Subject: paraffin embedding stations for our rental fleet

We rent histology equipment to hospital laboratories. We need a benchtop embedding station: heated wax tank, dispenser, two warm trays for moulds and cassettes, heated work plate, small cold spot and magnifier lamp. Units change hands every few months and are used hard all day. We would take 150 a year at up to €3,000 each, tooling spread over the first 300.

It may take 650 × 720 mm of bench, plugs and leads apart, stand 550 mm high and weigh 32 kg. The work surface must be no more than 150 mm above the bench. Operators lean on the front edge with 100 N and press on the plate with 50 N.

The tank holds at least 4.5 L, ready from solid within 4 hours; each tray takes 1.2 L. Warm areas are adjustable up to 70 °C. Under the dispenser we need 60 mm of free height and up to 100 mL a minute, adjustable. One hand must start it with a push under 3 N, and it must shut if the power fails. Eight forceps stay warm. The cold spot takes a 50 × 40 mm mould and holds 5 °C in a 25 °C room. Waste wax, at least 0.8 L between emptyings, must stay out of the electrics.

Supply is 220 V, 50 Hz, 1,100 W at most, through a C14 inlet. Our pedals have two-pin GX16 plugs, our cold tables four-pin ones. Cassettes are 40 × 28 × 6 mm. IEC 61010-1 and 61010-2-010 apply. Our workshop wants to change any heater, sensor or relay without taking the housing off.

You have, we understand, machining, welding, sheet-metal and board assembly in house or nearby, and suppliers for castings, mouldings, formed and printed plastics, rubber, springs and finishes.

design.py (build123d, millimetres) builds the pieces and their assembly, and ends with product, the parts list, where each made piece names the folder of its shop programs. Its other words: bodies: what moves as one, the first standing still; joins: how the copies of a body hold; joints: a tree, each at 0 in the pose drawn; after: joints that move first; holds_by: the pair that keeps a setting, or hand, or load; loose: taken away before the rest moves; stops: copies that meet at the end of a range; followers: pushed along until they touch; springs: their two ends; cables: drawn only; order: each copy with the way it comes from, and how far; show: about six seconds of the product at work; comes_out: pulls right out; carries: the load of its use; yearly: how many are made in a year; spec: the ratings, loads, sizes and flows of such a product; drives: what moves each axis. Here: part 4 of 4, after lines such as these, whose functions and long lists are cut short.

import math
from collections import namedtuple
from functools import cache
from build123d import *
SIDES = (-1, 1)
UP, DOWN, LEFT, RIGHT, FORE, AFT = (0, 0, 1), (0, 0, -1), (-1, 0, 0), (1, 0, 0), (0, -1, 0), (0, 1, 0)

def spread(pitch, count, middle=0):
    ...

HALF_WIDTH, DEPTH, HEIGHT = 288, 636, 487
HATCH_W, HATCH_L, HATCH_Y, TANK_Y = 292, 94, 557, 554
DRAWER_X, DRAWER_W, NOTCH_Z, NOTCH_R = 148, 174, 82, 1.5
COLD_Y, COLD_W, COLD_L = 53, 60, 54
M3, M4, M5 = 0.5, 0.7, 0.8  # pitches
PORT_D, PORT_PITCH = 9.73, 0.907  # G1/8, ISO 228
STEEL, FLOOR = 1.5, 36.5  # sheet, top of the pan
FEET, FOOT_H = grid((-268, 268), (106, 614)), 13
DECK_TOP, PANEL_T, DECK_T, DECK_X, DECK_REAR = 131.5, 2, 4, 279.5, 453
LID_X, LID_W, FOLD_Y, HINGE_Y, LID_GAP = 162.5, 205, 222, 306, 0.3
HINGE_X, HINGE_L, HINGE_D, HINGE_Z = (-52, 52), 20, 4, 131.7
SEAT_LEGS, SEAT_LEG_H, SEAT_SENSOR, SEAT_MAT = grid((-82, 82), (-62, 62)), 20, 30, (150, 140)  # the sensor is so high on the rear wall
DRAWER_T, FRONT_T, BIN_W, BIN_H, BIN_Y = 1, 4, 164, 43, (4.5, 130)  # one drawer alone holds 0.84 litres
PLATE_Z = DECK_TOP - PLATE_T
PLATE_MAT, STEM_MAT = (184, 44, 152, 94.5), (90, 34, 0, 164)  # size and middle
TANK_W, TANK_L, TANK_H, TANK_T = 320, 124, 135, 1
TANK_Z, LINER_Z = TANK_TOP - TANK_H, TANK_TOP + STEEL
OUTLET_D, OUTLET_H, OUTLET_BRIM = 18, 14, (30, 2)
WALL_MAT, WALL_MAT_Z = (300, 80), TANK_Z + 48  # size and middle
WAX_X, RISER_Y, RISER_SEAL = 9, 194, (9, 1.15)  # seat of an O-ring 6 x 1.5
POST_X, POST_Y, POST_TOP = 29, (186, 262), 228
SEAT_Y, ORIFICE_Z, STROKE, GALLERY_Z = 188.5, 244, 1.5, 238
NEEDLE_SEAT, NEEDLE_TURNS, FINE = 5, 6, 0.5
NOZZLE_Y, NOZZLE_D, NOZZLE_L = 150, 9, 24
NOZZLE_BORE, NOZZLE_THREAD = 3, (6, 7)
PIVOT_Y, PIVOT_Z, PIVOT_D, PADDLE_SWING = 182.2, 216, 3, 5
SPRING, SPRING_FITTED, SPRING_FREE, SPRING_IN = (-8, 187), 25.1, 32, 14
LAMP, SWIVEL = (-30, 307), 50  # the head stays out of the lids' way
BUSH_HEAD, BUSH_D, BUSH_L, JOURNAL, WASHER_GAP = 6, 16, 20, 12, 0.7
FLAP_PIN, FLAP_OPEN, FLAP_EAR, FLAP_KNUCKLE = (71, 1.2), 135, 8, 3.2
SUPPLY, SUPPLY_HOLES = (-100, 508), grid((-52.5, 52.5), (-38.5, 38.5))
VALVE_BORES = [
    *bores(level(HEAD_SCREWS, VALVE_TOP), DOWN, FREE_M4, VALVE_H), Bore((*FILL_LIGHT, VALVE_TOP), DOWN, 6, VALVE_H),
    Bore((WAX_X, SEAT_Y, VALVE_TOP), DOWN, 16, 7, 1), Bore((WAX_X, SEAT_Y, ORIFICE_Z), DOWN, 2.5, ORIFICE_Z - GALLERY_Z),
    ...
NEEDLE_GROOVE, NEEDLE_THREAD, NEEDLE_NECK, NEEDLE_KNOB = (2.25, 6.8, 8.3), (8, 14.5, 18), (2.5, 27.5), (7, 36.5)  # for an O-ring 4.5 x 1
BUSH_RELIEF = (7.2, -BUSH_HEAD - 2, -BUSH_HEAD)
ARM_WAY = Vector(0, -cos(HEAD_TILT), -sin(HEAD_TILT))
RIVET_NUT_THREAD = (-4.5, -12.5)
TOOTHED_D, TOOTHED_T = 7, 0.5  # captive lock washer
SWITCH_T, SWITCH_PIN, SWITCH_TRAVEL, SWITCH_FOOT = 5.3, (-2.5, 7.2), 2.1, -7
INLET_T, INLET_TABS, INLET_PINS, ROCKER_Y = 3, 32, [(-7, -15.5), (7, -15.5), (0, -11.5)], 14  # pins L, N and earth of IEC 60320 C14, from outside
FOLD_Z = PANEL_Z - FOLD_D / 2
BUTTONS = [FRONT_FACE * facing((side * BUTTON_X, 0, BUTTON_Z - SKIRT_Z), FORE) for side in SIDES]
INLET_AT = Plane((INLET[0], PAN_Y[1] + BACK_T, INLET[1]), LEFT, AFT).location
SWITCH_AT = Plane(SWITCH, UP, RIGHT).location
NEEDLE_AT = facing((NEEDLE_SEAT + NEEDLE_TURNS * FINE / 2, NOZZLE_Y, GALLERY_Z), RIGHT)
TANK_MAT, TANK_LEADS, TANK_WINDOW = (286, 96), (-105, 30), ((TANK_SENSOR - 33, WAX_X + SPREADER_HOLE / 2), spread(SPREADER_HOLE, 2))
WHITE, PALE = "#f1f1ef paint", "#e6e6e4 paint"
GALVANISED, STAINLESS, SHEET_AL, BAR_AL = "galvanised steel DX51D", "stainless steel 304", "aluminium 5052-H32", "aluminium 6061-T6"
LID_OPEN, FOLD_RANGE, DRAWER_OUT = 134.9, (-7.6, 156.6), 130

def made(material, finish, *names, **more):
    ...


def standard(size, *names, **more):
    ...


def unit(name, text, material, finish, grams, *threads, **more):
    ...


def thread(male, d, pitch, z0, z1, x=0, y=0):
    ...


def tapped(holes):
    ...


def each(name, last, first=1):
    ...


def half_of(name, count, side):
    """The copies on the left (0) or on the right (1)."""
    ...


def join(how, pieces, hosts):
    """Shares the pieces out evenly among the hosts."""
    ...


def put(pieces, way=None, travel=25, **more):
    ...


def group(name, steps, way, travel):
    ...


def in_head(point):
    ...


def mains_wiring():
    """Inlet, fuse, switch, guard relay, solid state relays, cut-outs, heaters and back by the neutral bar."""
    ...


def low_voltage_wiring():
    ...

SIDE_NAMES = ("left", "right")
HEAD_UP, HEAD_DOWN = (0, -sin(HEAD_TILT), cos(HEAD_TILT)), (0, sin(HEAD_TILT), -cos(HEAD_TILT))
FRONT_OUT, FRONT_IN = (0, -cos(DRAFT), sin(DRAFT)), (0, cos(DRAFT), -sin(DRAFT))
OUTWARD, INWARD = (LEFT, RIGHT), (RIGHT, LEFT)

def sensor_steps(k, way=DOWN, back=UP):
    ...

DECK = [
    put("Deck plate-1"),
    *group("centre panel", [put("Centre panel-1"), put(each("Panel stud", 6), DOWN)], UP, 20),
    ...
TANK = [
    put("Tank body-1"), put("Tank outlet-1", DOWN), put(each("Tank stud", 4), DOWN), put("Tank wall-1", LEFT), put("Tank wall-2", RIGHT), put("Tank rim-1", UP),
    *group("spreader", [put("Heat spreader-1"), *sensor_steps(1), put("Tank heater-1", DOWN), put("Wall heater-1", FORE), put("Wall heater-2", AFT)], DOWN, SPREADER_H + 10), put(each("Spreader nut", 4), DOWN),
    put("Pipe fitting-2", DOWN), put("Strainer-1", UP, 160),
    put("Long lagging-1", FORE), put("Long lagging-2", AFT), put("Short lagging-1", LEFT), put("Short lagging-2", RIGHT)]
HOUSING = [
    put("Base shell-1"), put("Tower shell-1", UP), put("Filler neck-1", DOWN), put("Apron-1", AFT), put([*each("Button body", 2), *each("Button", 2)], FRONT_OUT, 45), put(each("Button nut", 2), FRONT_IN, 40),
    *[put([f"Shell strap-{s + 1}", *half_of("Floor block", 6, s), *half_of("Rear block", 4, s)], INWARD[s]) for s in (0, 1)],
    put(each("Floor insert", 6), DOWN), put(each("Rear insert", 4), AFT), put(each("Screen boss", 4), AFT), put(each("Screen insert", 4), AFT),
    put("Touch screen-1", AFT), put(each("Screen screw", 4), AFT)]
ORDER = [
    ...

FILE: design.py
    put(["Power supply-1", "Bar base-1", "Neutral bar-1", "Controller board-1", "Guard relay-1", *each("Solid state relay", 6)], UP, 40),
    put([*each("Floor screw", 16), *each("Board screw", 4)], UP, 30), put(each("Supply screw", 4), DOWN),
    put(["Fan frame-1", "Fan rotor-1"], UP, 40),
    *group("cooler", [
        put("Heat sink-1"), put(["Peltier module-1", "Cold seal-1"], UP), put("Cold spot-1", UP), put("Cold surround-1", UP),
        *[put(each(f"Surround {name}", 4), UP, 30) for name in ("washer", "disc", "screw")], put(["Cold sensor-1", "Sink cut-out-1"], AFT, 40),
        *group("duct", [put("Fan duct-1"), put(each("Duct nut", 4), UP)], DOWN, 40), *[put(half_of("Duct screw", 4, s), OUTWARD[s]) for s in (0, 1)]], UP, 40),
    put(each("Fan screw", 4), DOWN, 35),
    *[step for s in (0, 1) for step in group(f"{SIDE_NAMES[s]} seat", [
        put(f"Tray seat-{s + 1}"), put(f"Seat end-{2 * s + 1}", LEFT), put(f"Seat end-{2 * s + 2}", RIGHT), put(half_of("Seat stud", 8, s), DOWN),
        *sensor_steps(s + 2, AFT, FORE), put(f"Tray heater-{s + 1}", DOWN), put(half_of("Seat leg", 8, s), DOWN)], UP, 70)],
    put(each("Seat leg screw", 8), DOWN),
    *[step for s in (0, 1) for step in group(f"{SIDE_NAMES[s]} tray", [put(f"Tray body-{s + 1}"), put(f"Tray end-{2 * s + 1}", LEFT), put(f"Tray end-{2 * s + 2}", RIGHT)], UP, 75)],
    *group("work plate", [put("Work plate-1"), put([*each("Drain tube", 8), *each("Plate heater", 2), "Stem heater-1"], DOWN), *sensor_steps(4), put(each("Plate leg", 4), DOWN)], UP, 100),
    put(each("Plate leg screw", 4), DOWN),
    *group("deck", DECK, UP, 110), put(each("Cross beam", 2), DOWN), put(each("Rail screw", 8), DOWN), put(each("Well bead", 2), in_place="poured"),
    *[step for s in (0, 1) for step in group(f"{SIDE_NAMES[s]} upright", [
        put(f"Upright-{s + 1}"), put(half_of("Upright foot nut", 4, s), UP, 8), put(half_of("Upright top nut", 4, s), DOWN, 8), put(half_of("Upright rear nut", 6, s), FORE, 8)], UP, 40)],
    put(each("Upright screw", 4), DOWN),
    *group("shelf", [put("Shelf-1"), put("Grommet-1", UP)], UP, 240), *[put(half_of("Shelf rivet", 4, s), OUTWARD[s]) for s in (0, 1)],
    put(each("Tank spacer", 4), UP), *group("tank", TANK, UP, 190), put(each("Tank screw", 4), UP), put("Tank cuff-1", in_place="wound"),
    *group("housing", HOUSING, UP, 470), put(each("Shell screw", 6), DOWN), put(["Filler bead-1", "Deck bead-1", "Cold bead-1"], in_place="poured"),
    *group("rear panel", [
        put("Rear panel-1"), put("Rear earth stud-1", AFT), put("Rear earth tag-1", FORE), put("Rear earth nut-1", FORE),
        put(["Mains inlet-1", "Mains rocker-1"], AFT, 40), put(each("Inlet screw", 2), AFT), put(each("Inlet nut", 2), FORE),
        put(["Pedal socket-1", "Link socket-1"], FORE), put(each("Socket nut", 2), AFT)], AFT, 40),
    put(each("Rear screw", 13), AFT),
    *group("lamp head", [
        put("Lamp head-1"), put("Head insert-1", HEAD_DOWN), put("Lens-1", HEAD_UP), put("Lamp board-1", HEAD_DOWN), put(each("Lamp board screw", 3), HEAD_DOWN), put("Diffuser-1", HEAD_DOWN),
        put("Lens cover-1", HEAD_UP), put("Cover pin-1", LEFT), put("Cover pin-2", RIGHT)], ARM_WAY, 30),
    put("Head screw-1", HEAD_DOWN, 11),
    *group("tank lid", [put("Tank lid-1"), put("Lid pull-1", DOWN), put("Lid liner-1", DOWN), put(each("Liner screw", 4), DOWN)], UP, 30),
    *[step for s in (0, 1) for step in group(f"{SIDE_NAMES[s]} drawer", [
        put(f"Drawer body-{s + 1}"), put(f"Drawer end-{2 * s + 1}", FORE), put(f"Drawer end-{2 * s + 2}", AFT), put(f"Drawer front-{s + 1}", FORE)], FORE, DRAWER_OUT + 10)]]

BUTTON = "latching push button switch for a 22 mm hole, 5 A, red light 12 V"
MAINS = "IEC appliance inlet with switch and fuse, C14, 10 A, screwed, with fuse T 8 A"
NEUTRAL = "neutral terminal bar, 10 ways, 250 V 16 A, on an insulating base"
MICROSWITCH = "sealed microswitch 18.5 x 5.3 with leads, pin plunger with 2.1 of travel, IP67, 12 V 2 A"
SOLENOID = "solenoid valve operator M16x1, normally closed, 12 V 6 W, class F, plunger with FKM seal and return spring"
FAN = "axial fan 60 x 60 x 25 with brushless motor, 12 V 1.8 W, 4500 rpm"
MAT = "silicone heater mat {} x {}, 230 V {} W, self-adhesive, with thermal fuse"  # none takes over 0.75 W/cm2, which its adhesive bears
TAPE = "silicone heating tape 230 V 20 W with foam jacket, NTC 10 k, cut-out at 95 C and thermal fuse"
SEALANT = "bead of fluorosilicone sealant, oil-proof, to 200 C"

product = {
    "name": "Paraffin embedding station",
    "yearly": 150,
    "pieces": {
        **made("ABS V0", WHITE, "Base shell", "Tower shell", "Apron", "Drawer front"),
        **made("ABS V0", "white plastic", "Shell strap", "Screen boss"),
        **made("ABS V0", "white plastic", "Floor block", "Rear block", folder="shell_block"),
        **made("PA12", WHITE, "Tank lid", "Dispenser cover", "Lamp head", "Lens cover"),
        **made("PA12", "black paint", "Lid pull"), **made("PA12", "white plastic", "Filler neck"),
        **made(GALVANISED, "zinc steel", "Chassis pan", "Drawer guide", "Bay roof", "Rest frame", "Rail", "Upright", "Shelf", "Fan duct"),
        **made("mild steel S235", "zinc steel", "Cross beam"),
        **made(SHEET_AL, WHITE, "Rear panel"),
        **made(STAINLESS, "stainless steel", "Tank body", "Tank wall", "Tank rim", "Lid liner", "Wax pipe", "Drawer body", "Drawer end", "Paddle spring", "Needle keeper"),
        **made(STAINLESS, "stainless steel", "Tank outlet", threads=[thread(False, PORT_D, PORT_PITCH, TANK_T, -OUTLET_H)]),
        **made(STAINLESS, "polished stainless steel", "Paddle"),
        **made(STAINLESS, PALE, "Centre panel", "Lid panel", "Tray lid", "Lid flap"),
        **made(STAINLESS, WHITE, "Lamp arm"),
        **made("stainless steel 303", "stainless steel", "Lamp spindle"),
        **made("brass C360", "nickel", "Nozzle", threads=[thread(True, NOZZLE_THREAD[0], FINE, 1, NOZZLE_THREAD[1])]),
        **made("stainless steel 303", "stainless steel", "Flow needle", threads=[thread(True, NEEDLE_THREAD[0], FINE, *NEEDLE_THREAD[1:])]),
        **made("brass C360", "nickel", "Lamp bush", threads=[thread(True, BUSH_D, 1, BUSH_RELIEF[1], -BUSH_L)]),
        **made(SHEET_AL, "aluminium", "Deck plate", "Heat spreader", "Tray seat", "Seat end", "Tray body", "Tray end"),
        **made(BAR_AL, "polished aluminium", "Work plate"),
        **made(BAR_AL, "aluminium", "Cold spot", "Forceps block", "Lamp clamp"),
        **made(BAR_AL, "aluminium", "Valve block", threads=tapped(VALVE_BORES)),
        **made(BAR_AL, "#17181a paint", "Dispenser post"),
        **made("aluminium 6063-T6", "aluminium", "Heat sink", "Drain tube"),
        **made("acetal (POM)", "black plastic", "Cold surround", "Paddle bearing"),
        **made("acrylic", "white plastic", "Diffuser"),
        **made("felt", "grey felt", "Long lagging", "Short lagging"), **made("foam", "grey foam", "Cold seal"),
        **made("FR4", "green plastic", "Controller board"), **made("FR4", "white plastic", "Lamp board"),

        **standard("CLINCH M4", "Floor nut", "Rear nut", "Upright foot nut", "Upright top nut", "Upright rear nut", "Duct nut", "Rail foot nut"),
        **standard("CLINCH M3", "Rail top nut"), **standard("STANDOFF M3x10", "Board standoff"), **standard("STUD M4x12", "Earth stud", "Rear earth stud"), **standard("STUD M3x8", "Sensor stud"),
        **standard("INSERT M4x6", "Floor insert", "Rear insert"), **standard("INSERT M3x5", "Screen insert", "Head insert"),
        **standard("ISO7380 M4x8", "Upright screw", "Floor screw", "Plate leg screw", "Rail screw", "Knob screw", "Shell screw", "Rear screw"),
        **standard("ISO7380 M4x12", "Post screw"), **standard("ISO7380 M4x16", "Tank screw"), **standard("ISO7380 M4x30", "Fan screw"),
        **standard("ISO7380 M3x6", "Duct screw", "Seat leg screw", "Keeper screw"), **standard("ISO7380 M3x10", "Head screw", "Switch screw"), **standard("ISO7380 M3x16", "Cover screw"),
        **standard("ISO7380 M3x30", "Forceps screw", finish="stainless steel"),
        **standard("ISO7045 M3x4", "Supply screw"), **standard("ISO7045 M3x6", "Board screw", "Screen screw"),
        **standard("ISO10642 M3x8", "Deck screw", "Inlet screw"), **standard("ISO10642 M3x12", "Bearing screw"), **standard("ISO7380 M3x25", "Surround screw"),
        **standard("ISO4762 M4x35", "Valve screw"), **standard("ISO4762 M5x20", "Clamp screw"), **standard("ISO4026 M6x6", "Gallery plug"),
        **standard("TAPPING 2.9x9.5", "Liner screw"), **standard("TAPPING 2.2x6.5", "Lamp board screw"),
        **standard("ISO4032 M3", "Panel nut", "Lid nut", "Inlet nut"),
        **standard("ISO4035 M16x1", "Bush nut"), **standard("ISO7089 M3", "Lid washer"), **standard("ISO7089 M4", "Knob washer"), **standard("DIN137 M12", "Wave washer"),
        **standard("ISO2338 3x60", "Paddle pin"),
        **unit("Cover pin", "slotted spring pin ISO 8752 3 x 24, heavy duty, 6.32 kN", "spring steel", "oiled spring steel", 0.8, flexible=True),
        **unit("Stop pin", "hardened dowel pin 6 m6 x 24, steel, ISO 8734", "hardened steel, 60 HRC", "ground steel", 5.3),
        **standard("hexagon nut M3 with captive toothed washer", "Sensor nut", "Spreader nut", material="steel", finish="zinc steel", grams=0.5, threads=[thread(False, 3, M3, TOOTHED_T, TOOTHED_T + 2.4)]),
        **standard("hexagon nut M4 with captive toothed washer", "Earth nut", "Rear earth nut", material="steel", finish="zinc steel", grams=1, threads=[thread(False, 4, M4, TOOTHED_T, TOOTHED_T + 3.2)]),
        **unit("Foot nut", "blind rivet nut M8, flat head, sheet 0.5-3, steel", "zinc steel", "zinc steel", 6.7, thread(False, 8, 1.25, *RIVET_NUT_THREAD), set=True),
        **unit("Surround washer", "large washer ISO 7093 M3, 3.2 x 9 x 0.8", "steel", "zinc steel", 0.35),
        **unit("Surround disc", "disc spring DIN 2093 A, 8 x 4.2 x 0.4, 210 N", "spring steel", "blackened steel", 0.1),
        **standard("pan head screw M3 x 6 with captive toothed washer", "Sensor screw", "Post earth screw", material="steel", finish="zinc steel", grams=0.8, threads=[thread(True, 3, M3, 0, TOOTHED_T - 6)]),
        **standard("ORING 6x1.5", "Riser seal", material="rubber FKM"), **standard("ORING 4.5x1", "Needle seal", material="rubber FKM"),
        **standard("blind rivet 3.2 x 6, dome, aluminium, grip 1.5 to 3.5", "Guide rivet", "Roof rivet", "Shelf rivet", material="aluminium", finish="aluminium", grams=0.3, set=True),
        **standard("blind rivet 3.2 x 8, dome, aluminium, grip 3.5 to 5", "Frame rivet", material="aluminium", finish="aluminium", grams=0.35, set=True),
        **standard("weld stud M3 x 10, ISO 13918 PT, stainless", "Panel stud", "Lid stud", "Tank stud", material=STAINLESS, finish="stainless steel", grams=0.6, threads=[thread(True, 3, M3, 2, 10)]),
        **unit("Seat stud", "weld stud M3 x 10, ISO 13918 PT, aluminium AlMg3", SHEET_AL, "aluminium", 0.2, thread(True, 3, M3, 1, 10)),
        **standard("stainless hinge 20 x 24, swaged, knuckle 4", "Lid hinge rear", "Lid hinge front", material=STAINLESS, finish="stainless steel", grams=2.5),
        **standard("stainless torque hinge 20 x 24, knuckle 5, 0.2 N m", "Flap hinge rear", "Flap hinge front", material=STAINLESS, finish="stainless steel", grams=3),
        **unit("Foot", "adjustable foot M8 x 40 with a locking patch on its thread, hexagon 14, black base 30 across", "steel and PA6", "black plastic", 21, thread(True, 8, 1.25, FOOT_H, FOOT_H + 40)),
        **unit("Plate leg", "hexagon standoff M4 x 85, male-female, stainless", STAINLESS, "stainless steel", 28, thread(False, 4, M4, 0, 10), thread(True, 4, M4, PLATE_Z - FLOOR, PLATE_Z - FLOOR + 5)),
        **unit("Seat leg", "hexagon standoff M3 x 20, tapped through, stainless", STAINLESS, "stainless steel", 3.2, thread(False, 3, M3, 0, SEAT_LEG_H)),
        **unit("Tank spacer", "round spacer M4 x 10, bore 4.3, outside 8, steatite", "ceramic", "white ceramic", 1),
        **unit("Lid knob", "white ball knob 16 mm with brass insert M4", "melamine and brass", "white plastic", 3.6, thread(False, 4, M4, 0, 6.5)),
        **unit("Grommet", "rubber grommet for a 20 mm hole, 20 x 15, 1.5 mm panel", "rubber", "black rubber", 1.8, flexible=True),
        **unit("Lens", "biconvex lens, diameter 100, f 250", "glass", "clear", 160),
        **unit("Pipe fitting", "compression fitting G1/8 for 8 mm tube, straight, with seal", STAINLESS, "stainless steel", 22, thread(True, PORT_D, PORT_PITCH, 0, -7)),
        **unit("Strainer", "suction strainer G1/8, gauze 0.3", STAINLESS, "stainless steel", 9, thread(True, PORT_D, PORT_PITCH, 0, -6)),
        **unit("Valve solenoid", SOLENOID, "steel and copper", "black plastic", 75, thread(True, 16, 1, 0, -6)),
        **unit("Valve plunger", SOLENOID, "stainless steel 430", "stainless steel", 9),
        **unit("Paddle switch", MICROSWITCH, "PBT", "black plastic", 1.6), **unit("Switch plunger", MICROSWITCH, "PBT", "red plastic", 0.02),
        **unit("Fan frame", FAN, "PBT-GF30", "black plastic", 37.7), **unit("Fan rotor", FAN, "PBT-GF30", "dark grey plastic", 26),
        **unit("Peltier module", "Peltier module TEC1-12704, 40 x 40, 12 V 36 W, edges sealed", "ceramic", "white ceramic", 22),
        **unit("Tank heater", MAT.format(*TANK_MAT, 160), "silicone", "#b5482f rubber", 60),
        **unit("Wall heater", MAT.format(*WALL_MAT, 10), "silicone", "#b5482f rubber", 60),
        **unit("Tray heater", MAT.format(*SEAT_MAT, 150), "silicone", "#b5482f rubber", 52),
        **unit("Plate heater", MAT.format(*PLATE_MAT[:2], 60), "silicone", "#b5482f rubber", 20),
        **unit("Stem heater", MAT.format(*STEM_MAT[:2], 22), "silicone", "#b5482f rubber", 9),
        **unit("Pipe heater", TAPE, "silicone foam", "#b5482f rubber", 70), **unit("Post cuff", TAPE, "silicone foam", "#b5482f rubber", 3), **unit("Tank cuff", TAPE, "silicone foam", "#b5482f rubber", 7),
        **unit("Deck bead", SEALANT, "fluorosilicone", "grey rubber", 6), **unit("Well bead", SEALANT, "fluorosilicone", "grey rubber", 2),
        **unit("Cold bead", SEALANT, "fluorosilicone", "white rubber", 2), **unit("Filler bead", SEALANT, "fluorosilicone", "white rubber", 13),
        **unit("Cartridge heater", "cartridge heater 6 x 60, 230 V 60 W, with thermal fuse", STAINLESS, "stainless steel", 10),
        **unit("Probe cut-out", "thermal cut-out probe 6 x 25, 95 C, opens when hot, 250 V 5 A", "brass", "nickel", 4),
        **unit("Sink cut-out", "thermal cut-out probe 6 x 25, 70 C, opens when hot, 250 V 5 A", "brass", "nickel", 4),
        **standard("NTC thermistor probe 4 x 25, 10 k", "Probe sensor", "Cold sensor", material=STAINLESS, finish="stainless steel", grams=2),
        **unit("Thermal cut-out", "bimetal disc thermostat, 95 C, opens when hot, 10 A", "phenolic", "black plastic", 6),
        **unit("Ring sensor", "NTC thermistor 10 k in a ring lug M3", "copper", "tin", 1.5),
        **unit("Fill light", "LED lamp 6 mm, white, 12 V 0.3 W, with resistor and leads", "PC", "clear", 1.5),
        **unit("Touch screen", "7 inch serial touch screen module with clock, 12 V 4 W", "glass and FR4", "#6fa8dc plastic", 270),
        **unit("Button body", BUTTON, STAINLESS, "stainless steel", 28.8, thread(True, 22, 1, 0, -16)), **unit("Button", BUTTON, STAINLESS, "#b8453f plastic", 4.8),
        **unit("Button nut", BUTTON, "brass", "nickel", 5, thread(False, 22, 1, 0, 3)),
        **unit("Mains inlet", MAINS, "PA6", "black plastic", 28), **unit("Mains rocker", MAINS, "PC", "red plastic", 1.5),
        **unit("Pedal socket", "GX aviation connector, 16 mm panel socket, 2 pins, 125 V, 7 A", "zinc", "nickel", 9, thread(True, 16, 1, 0, 11.5)),
        **unit("Link socket", "GX aviation connector, 16 mm panel socket, 4 pins, 125 V, 5 A", "zinc", "nickel", 10, thread(True, 16, 1, 0, 11.5)),
        **unit("Socket nut", "thin panel nut M16x1, hexagon 18, 2 thick, brass", "brass", "nickel", 1.3, thread(False, 16, 1, 0, 2)),
        **unit("Solid state relay", "zero-crossing solid state relay SSR-10DA, 230 V 10 A, control 3 to 32 V", "potted plastic on aluminium", "white plastic", 103),
        **unit("Guard relay", "power relay with flange and tabs, normally open, 250 V 30 A, coil 12 V 0.9 W", "PBT-GF30 V0", "black plastic", 36),
        **unit("Lamp plug", "in-line connector, keyed plug and socket, 2 pins, 2.5 pitch, 3 A", "PA6", "black plastic", 1),
        **unit("Power supply", "enclosed power supply 12 V 100 W, 8.5 A, 129 x 97 x 30", "aluminium", "aluminium", 340, *[thread(False, 3, M3, 0, 3, x, y) for x, y in SUPPLY_HOLES]),
        **unit("Neutral bar", NEUTRAL, "brass", "brass", 30), **unit("Bar base", NEUTRAL, "PA6", "blue plastic", 9),
        **standard("insulated ring terminal for an M4 stud, 1.5 mm2", "Earth tag", "Rear earth tag", material="copper", finish="tin", grams=1),
        **standard("ring terminal for an M3 screw, 1.5 mm2", "Earth lug", "Post earth lug", material="copper", finish="tin", grams=1),
        **unit("Lead bush", "insulating bush for a 6 mm hole, bore 4.6, 6 long", "PA6", "black plastic", 0.1),
        **unit("Lead sleeve", "strain relief sleeve for a 5 mm hole, 10 long", "rubber", "black rubber", 0.2),
    },
    "bodies": {
        "frame": ["Chassis pan-1"],
        **{f"{name} lid": [f"Tray lid-{s + 1}", *half_of("Lid hinge front", 4, s), *half_of("Flap hinge rear", 4, s)] for s, name in enumerate(SIDE_NAMES)},
        **{f"{name} flap": [f"Lid flap-{s + 1}", f"Lid knob-{s + 1}", f"Knob screw-{s + 1}", f"Knob washer-{s + 1}", *half_of("Flap hinge front", 4, s)] for s, name in enumerate(SIDE_NAMES)},
        **{f"{name} drawer": [f"Drawer body-{s + 1}", f"Drawer front-{s + 1}", *half_of("Drawer end", 4, s)] for s, name in enumerate(SIDE_NAMES)},
        **{f"{name} button": [f"Button-{s + 1}"] for s, name in enumerate(SIDE_NAMES)},
        "tank lid": ["Tank lid-1", "Lid pull-1", "Lid liner-1", *each("Liner screw", 4)],
        "lamp": ["Lamp spindle-1", "Stop pin-1", "Lead sleeve-1", "Lamp clamp-1", "Clamp screw-1", "Wave washer-1", "Lamp arm-1", "Lamp plug-1",
                 "Lamp head-1", "Head insert-1", "Head screw-1", "Lens-1", "Lamp board-1", *each("Lamp board screw", 3), "Diffuser-1", *each("Cover pin", 2)],
        "lens cover": ["Lens cover-1"], "paddle": ["Paddle-1", "Paddle pin-1"], "switch": ["Switch plunger-1"], "plunger": ["Valve plunger-1"],
        "needle": ["Flow needle-1", "Needle seal-1"], "fan": ["Fan rotor-1"], "rocker": ["Mains rocker-1"],
    },
    # Threads without a toothed washer that shake or turn (fan, knobs, paddle bearings, switch, needle keeper, lamp bush and clamp) take threadlocker;
    # those in the wax (solenoid, gallery plug, nozzle) take thread sealant.
    "joins": [
        # self-clinching
        *join("press", [*each("Floor nut", 16), *each("Rear nut", 3), *each("Board standoff", 4), *each("Earth stud", 8)], ["Chassis pan-1"]),
        *[row for name, count in (("foot", 4), ("top", 4), ("rear", 6)) for row in join("press", each(f"Upright {name} nut", count), each("Upright", 2))],
        *join("press", each("Rail foot nut", 8), each("Rail", 4)), *join("press", each("Rail top nut", 6), ["Rail-2", "Rail-4"]), *join("press", each("Duct nut", 4), ["Fan duct-1"]),
        *join("press", each("Sensor stud", 12), ["Heat spreader-1", *each("Tray seat", 2)]), ["Rear earth stud-1", "Rear panel-1", "press"],
        # knurled inserts, melted in with a hot tip
        *join("press", each("Floor insert", 6), each("Floor block", 6)), *join("press", each("Rear insert", 4), each("Rear block", 4)), *join("press", each("Screen insert", 4), each("Screen boss", 4)),
        ["Head insert-1", "Lamp head-1", "press"],
        # pushed or driven in
        ["Neutral bar-1", "Bar base-1", "press"], *join("press", each("Lead bush", 4), ["Deck plate-1"]), ["Lead sleeve-1", "Lamp spindle-1", "press"],
        ["Paddle pin-1", "Paddle-1", "press"], ["Stop pin-1", "Lamp clamp-1", "press"], *join("press", each("Cover pin", 2), ["Lamp head-1"]),
        ["Lamp clamp-1", "Lamp spindle-1", "clamp"], *join("stake", each("Foot nut", 4), ["Chassis pan-1"]),
        # TIG seams, tight for wax
        *join("weld", [*each("Tank wall", 2), "Tank rim-1", "Tank outlet-1"], ["Tank body-1"]), *join("weld", each("Tank wall", 2), ["Tank rim-1"]),
        *join("weld", each("Seat end", 4), each("Tray seat", 2)), *join("weld", each("Tray end", 4), each("Tray body", 2)), *join("weld", each("Drawer end", 4), each("Drawer body", 2)),
        # stud and spot welds
        *join("weld", each("Panel stud", 6), ["Centre panel-1"]), *join("weld", each("Lid stud", 8), each("Lid panel", 2)), *join("weld", each("Tank stud", 4), ["Tank body-1"]),
        *join("weld", each("Seat stud", 8), each("Tray seat", 2)),
        *join("weld", each("Lid hinge rear", 4), each("Lid panel", 2)), *join("weld", each("Lid hinge front", 4), each("Tray lid", 2)),
        *join("weld", each("Flap hinge rear", 4), each("Tray lid", 2)), *join("weld", each("Flap hinge front", 4), each("Lid flap", 2)),
        # methacrylate
        *join("glue", ["Tower shell-1", "Apron-1", *each("Shell strap", 2), *each("Floor block", 6)], ["Base shell-1"]),
        *join("glue", [*each("Shell strap", 2), *each("Rear block", 4), *each("Screen boss", 4), "Filler neck-1"], ["Tower shell-1"]),
        *join("glue", each("Drawer front", 2), ["Drawer end-1", "Drawer end-3"]), ["Lid pull-1", "Tank lid-1", "glue"], ["Lamp arm-1", "Lamp spindle-1", "glue"],
        # dabs of silicone, over heat paste in the probes' bores, and the mats', the lagging's and the foam's own adhesive
        *join("glue", ["Lens-1", "Diffuser-1"], ["Lamp head-1"]), ["Cold seal-1", "Heat sink-1", "glue"], ["Fill light-1", "Valve block-1", "glue"],
        *join("glue", [*each("Cartridge heater", 2), "Probe cut-out-1"], ["Dispenser post-1"]), *join("glue", ["Probe sensor-1", "Cold sensor-1", "Sink cut-out-1"], ["Valve block-1", "Cold spot-1", "Heat sink-1"]),
        *join("glue", [*each("Drain tube", 8), *each("Plate heater", 2), "Stem heater-1"], ["Work plate-1"]), *join("glue", each("Tray heater", 2), each("Tray seat", 2)),
        *join("glue", ["Tank heater-1", *each("Wall heater", 2)], ["Heat spreader-1"]), *join("glue", each("Short lagging", 2), each("Tank wall", 2)), *join("glue", each("Long lagging", 2), each("Wall heater", 2)),
        # beads of sealant against wax and condensate; they are cut and renewed for service
        *[["Deck bead-1", host, "glue"] for host in ("Work plate-1", "Deck plate-1", "Base shell-1")], *[["Cold bead-1", host, "glue"] for host in ("Cold spot-1", "Base shell-1")],
        *[["Filler bead-1", host, "glue"] for host in ("Tank rim-1", "Filler neck-1")], *join("glue", each("Well bead", 2), each("Tray seat", 2)), *join("glue", each("Well bead", 2), ["Deck plate-1"]),
        *join("crimp", each("Pipe fitting", 2), ["Wax pipe-1"]),  # each fitting's nut draws a ferrule down on the pipe, and can be undone
        *join("rests", each("Tray body", 2), each("Tray seat", 2)),
    ],
    "joints": [
        {"name": "paddle", "type": "hinge", "on": "frame", "moves": "paddle", "at": [0, PIVOT_Y, PIVOT_Z], "axis": RIGHT, "range": [0, PADDLE_SWING]},
        {"name": "switch", "type": "slide", "on": "frame", "moves": "switch", "at": list((SWITCH_AT * Pos(*SWITCH_PIN, SWITCH_T / 2)).position), "axis": AFT, "range": [0, SWITCH_TRAVEL]},
        {"name": "valve", "type": "slide", "on": "frame", "moves": "plunger", "at": [WAX_X, SEAT_Y, ORIFICE_Z], "axis": UP, "range": [0, STROKE]},
        {"name": "flow", "type": "screw", "on": "frame", "moves": "needle", "at": list(NEEDLE_AT.position), "axis": RIGHT, "pitch": FINE, "range": spread(360 * NEEDLE_TURNS, 2), "holds_by": ["Needle seal-1", "Valve block-1"]},
        {"name": "lamp swivel", "type": "hinge", "on": "frame", "moves": "lamp", "at": [*LAMP, DECK_TOP], "axis": UP, "range": [-SWIVEL, SWIVEL], "holds_by": ["Wave washer-1", "Lamp bush-1"]},
        {"name": "lens cover", "type": "hinge", "on": "lamp", "moves": "lens cover", "at": in_head((0, *FLAP_PIN)), "axis": LEFT, "range": [0, FLAP_OPEN], "holds_by": "hand"},
        {"name": "tank lid", "type": "slide", "on": "frame", "moves": "tank lid", "at": [0, HATCH_Y, LINER_Z], "axis": UP, "range": [0, 80], "loose": True},
        {"name": "fan", "type": "hinge", "on": "frame", "moves": "fan", "at": [0, COLD_Y, FLOOR], "axis": UP},
        {"name": "mains switch", "type": "hinge", "on": "frame", "moves": "rocker", "at": list((INLET_AT * Pos(0, ROCKER_Y, INLET_T - 1)).position), "axis": UP, "range": [0, 18], "holds_by": ["Mains rocker-1", "Mains inlet-1"]},
        *[joint for s, (name, side, button) in enumerate(zip(SIDE_NAMES, SIDES, BUTTONS)) for joint in (
            {"name": f"{name} lid", "type": "hinge", "on": "frame", "moves": f"{name} lid", "at": [side * LID_X, HINGE_Y, HINGE_Z], "axis": LEFT, "range": [0, LID_OPEN], "holds_by": "hand"},
            {"name": f"{name} fold", "type": "hinge", "on": f"{name} lid", "moves": f"{name} flap", "at": [side * LID_X, FOLD_Y, FOLD_Z], "axis": RIGHT, "range": FOLD_RANGE, "after": {f"{name} lid": 90},
             "holds_by": [f"Flap hinge {half}-{2 * s + 1}" for half in ("rear", "front")]},
            {"name": f"{name} drawer", "type": "slide", "on": "frame", "moves": f"{name} drawer", "at": [side * DRAWER_X, sum(BIN_Y) / 2, FLOOR], "axis": FORE, "range": [0, DRAWER_OUT], "comes_out": True},
            {"name": f"{name} button", "type": "slide", "on": "frame", "moves": f"{name} button", "at": list(button.position), "axis": FRONT_IN, "range": [0, 3]})],
    ],
    "stops": [
        {"joint": "paddle", "at": 0, "between": ["Paddle-1", "Paddle bearing-1"]}, {"joint": "paddle", "at": PADDLE_SWING, "between": ["Paddle-1", "Dispenser post-1"]},
        {"joint": "valve", "at": 0, "between": ["Valve plunger-1", "Valve block-1"]},
        {"joint": "flow", "at": -180 * NEEDLE_TURNS, "between": ["Flow needle-1", "Valve block-1"]}, {"joint": "flow", "at": 180 * NEEDLE_TURNS, "between": ["Flow needle-1", "Needle keeper-1"]},
        *[{"joint": "lamp swivel", "at": side * SWIVEL, "between": ["Stop pin-1", "Deck plate-1"]} for side in SIDES],
        *[{"joint": "lens cover", "at": at, "between": ["Lens cover-1", "Lamp head-1"]} for at in (0, FLAP_OPEN)],
        *[{"joint": f"{name} {joint}", "at": at, "between": [f"{piece}-{k}", other.format(k)]} for k, name in enumerate(SIDE_NAMES, 1) for joint, at, piece, other in (
            ("lid", 0, "Tray lid", "Deck plate-1"), ("lid", LID_OPEN, "Lid flap", "Tower shell-1"),
            ("fold", FOLD_RANGE[0], "Lid flap", "Tray lid-{}"), ("fold", FOLD_RANGE[1], "Lid flap", "Deck plate-1"))],
    ],
    "followers": [{"joint": "switch", "between": ["Switch plunger-1", "Paddle-1"], "toward": -1}],
    "springs": [{"copy": "Paddle spring-1", "from": ["frame", [SPRING[0], POST_Y[0] + SPRING_IN, SPRING[1]]], "to": ["paddle", [SPRING[0], POST_Y[0] + SPRING_IN - SPRING_FITTED, SPRING[1]]]}],
    "drives": [{"joint": "valve", "by": ["Valve solenoid-1", "Valve plunger-1"], "rated": 6, "peak": 6, "speed": 30, "brake": False},
               {"joint": "fan", "by": ["Fan frame-1", "Fan rotor-1"], "rated": 0.002, "peak": 0.004, "speed": 27000, "brake": False}],
    # 220 to 230 V 50 Hz, 3.8 A: inlet, fuse 8 A, two-pole switch, guard relay, then six solid state relays, each with its own sensor and followed by a cut-out at 95 C and its heaters:
    #   tank 160 W and 2 x 10 W, trays 2 x 150 W, work plate 2 x 60 W and 22 W, dispenser 2 x 60 W, pipe and its fittings 20 W. The supply is fed ahead of the guard relay,
    #   which the controller drops, until it is switched off and on, when a zone passes 80 C or a sensor fails.
    #   The inlet's earth has a stud of its own, as has each wire to rear panel, supply, tank, wells, plate and dispenser.
    # 12 V 8.5 A from the enclosed supply, by the controller's MOSFETs: valve solenoid 0.5 A, Peltier module 3 A (held by the cap's sensor, behind the sink's cut-out at 70 C),
    #   fan 0.15 A, lamp 0.1 A, fill light 0.03 A, guard relay 0.08 A, the solid state relays' inputs 6 x 12 mA; unswitched the screen, 0.35 A, and the buttons' lights.
    # 5 V 0.05 A from the controller's regulator: processor, seven NTC dividers, and the inputs of paddle, pedal and the two buttons.
    # No lead fits a socket of another pin-out: the 12 V outputs have JST XH plugs and the sensors and switches PH, both of 2 ways; the buttons XH, the screen PH and the link ZH, all of 4.
    # The buttons' ribbons are stuck along the shell's sides and come down with it; like the screen's lead they are plugged in through the rear opening.
    # The lamp's lead is drawn through arm and spindle before its plug at the board is pushed on; it has 60 of slack in the arm, so the in-line plug comes out with the head.
    # There is no stop button; the inlet's switch cuts everything, and the valve's spring then shuts it.
    "cables": [*mains_wiring(), *low_voltage_wiring()],
    "order": ORDER,
    "carries": [{"on": ["Tank body-1"], "newtons": 40}, {"on": ["Work plate-1"], "newtons": 50}, {"on": each("Rest frame", 2), "newtons": 100}],
    "show": [
        {"move": {"tank lid": 70, "left lid": 90, "right lid": 90}, "seconds": 1},
        {"move": {"tank lid": 0, "left fold": 140, "right fold": 140, "lamp swivel": 40}, "seconds": 1},
        {"move": {"lamp swivel": 0, "lens cover": FLAP_OPEN, "left button": 3, "flow": 360}, "seconds": 1},
        {"light": True, "seconds": 0.3},
        {"move": {"paddle": PADDLE_SWING, "valve": STROKE, "fan": 720}, "seconds": 0.8},
        {"move": {"paddle": 0, "valve": 0, "fan": 1440, "left fold": 0, "right fold": 0, "left drawer": 90, "right drawer": 90}, "seconds": 1},
        {"move": {"left lid": 0, "right lid": 0, "lens cover": 0, "left drawer": 0, "right drawer": 0, "left button": 0, "flow": 0}, "seconds": 1},
    ],
    "spec": {"size": [None, None, HEIGHT], "grams": 29000, "volts": 220, "watts": 1100,
             "hot": dict.fromkeys(["Tank heater-1", "Pipe heater-1", "Stem heater-1", *each("Wall heater", 2), *each("Tray heater", 2), *each("Plate heater", 2), *each("Cartridge heater", 2)], 75),
             "flows": [{"of": "paraffin wax", "bar": 0.03, "in": [WAX_X, TANK_Y, TANK_Z + 10], "out": [0, NOZZLE_Y, POST_TOP - NOZZLE_L + 2],
                        "open": {"valve": STROKE, "flow": 180 * NEEDLE_TURNS}, "shut": {"valve": 0}}]},
}
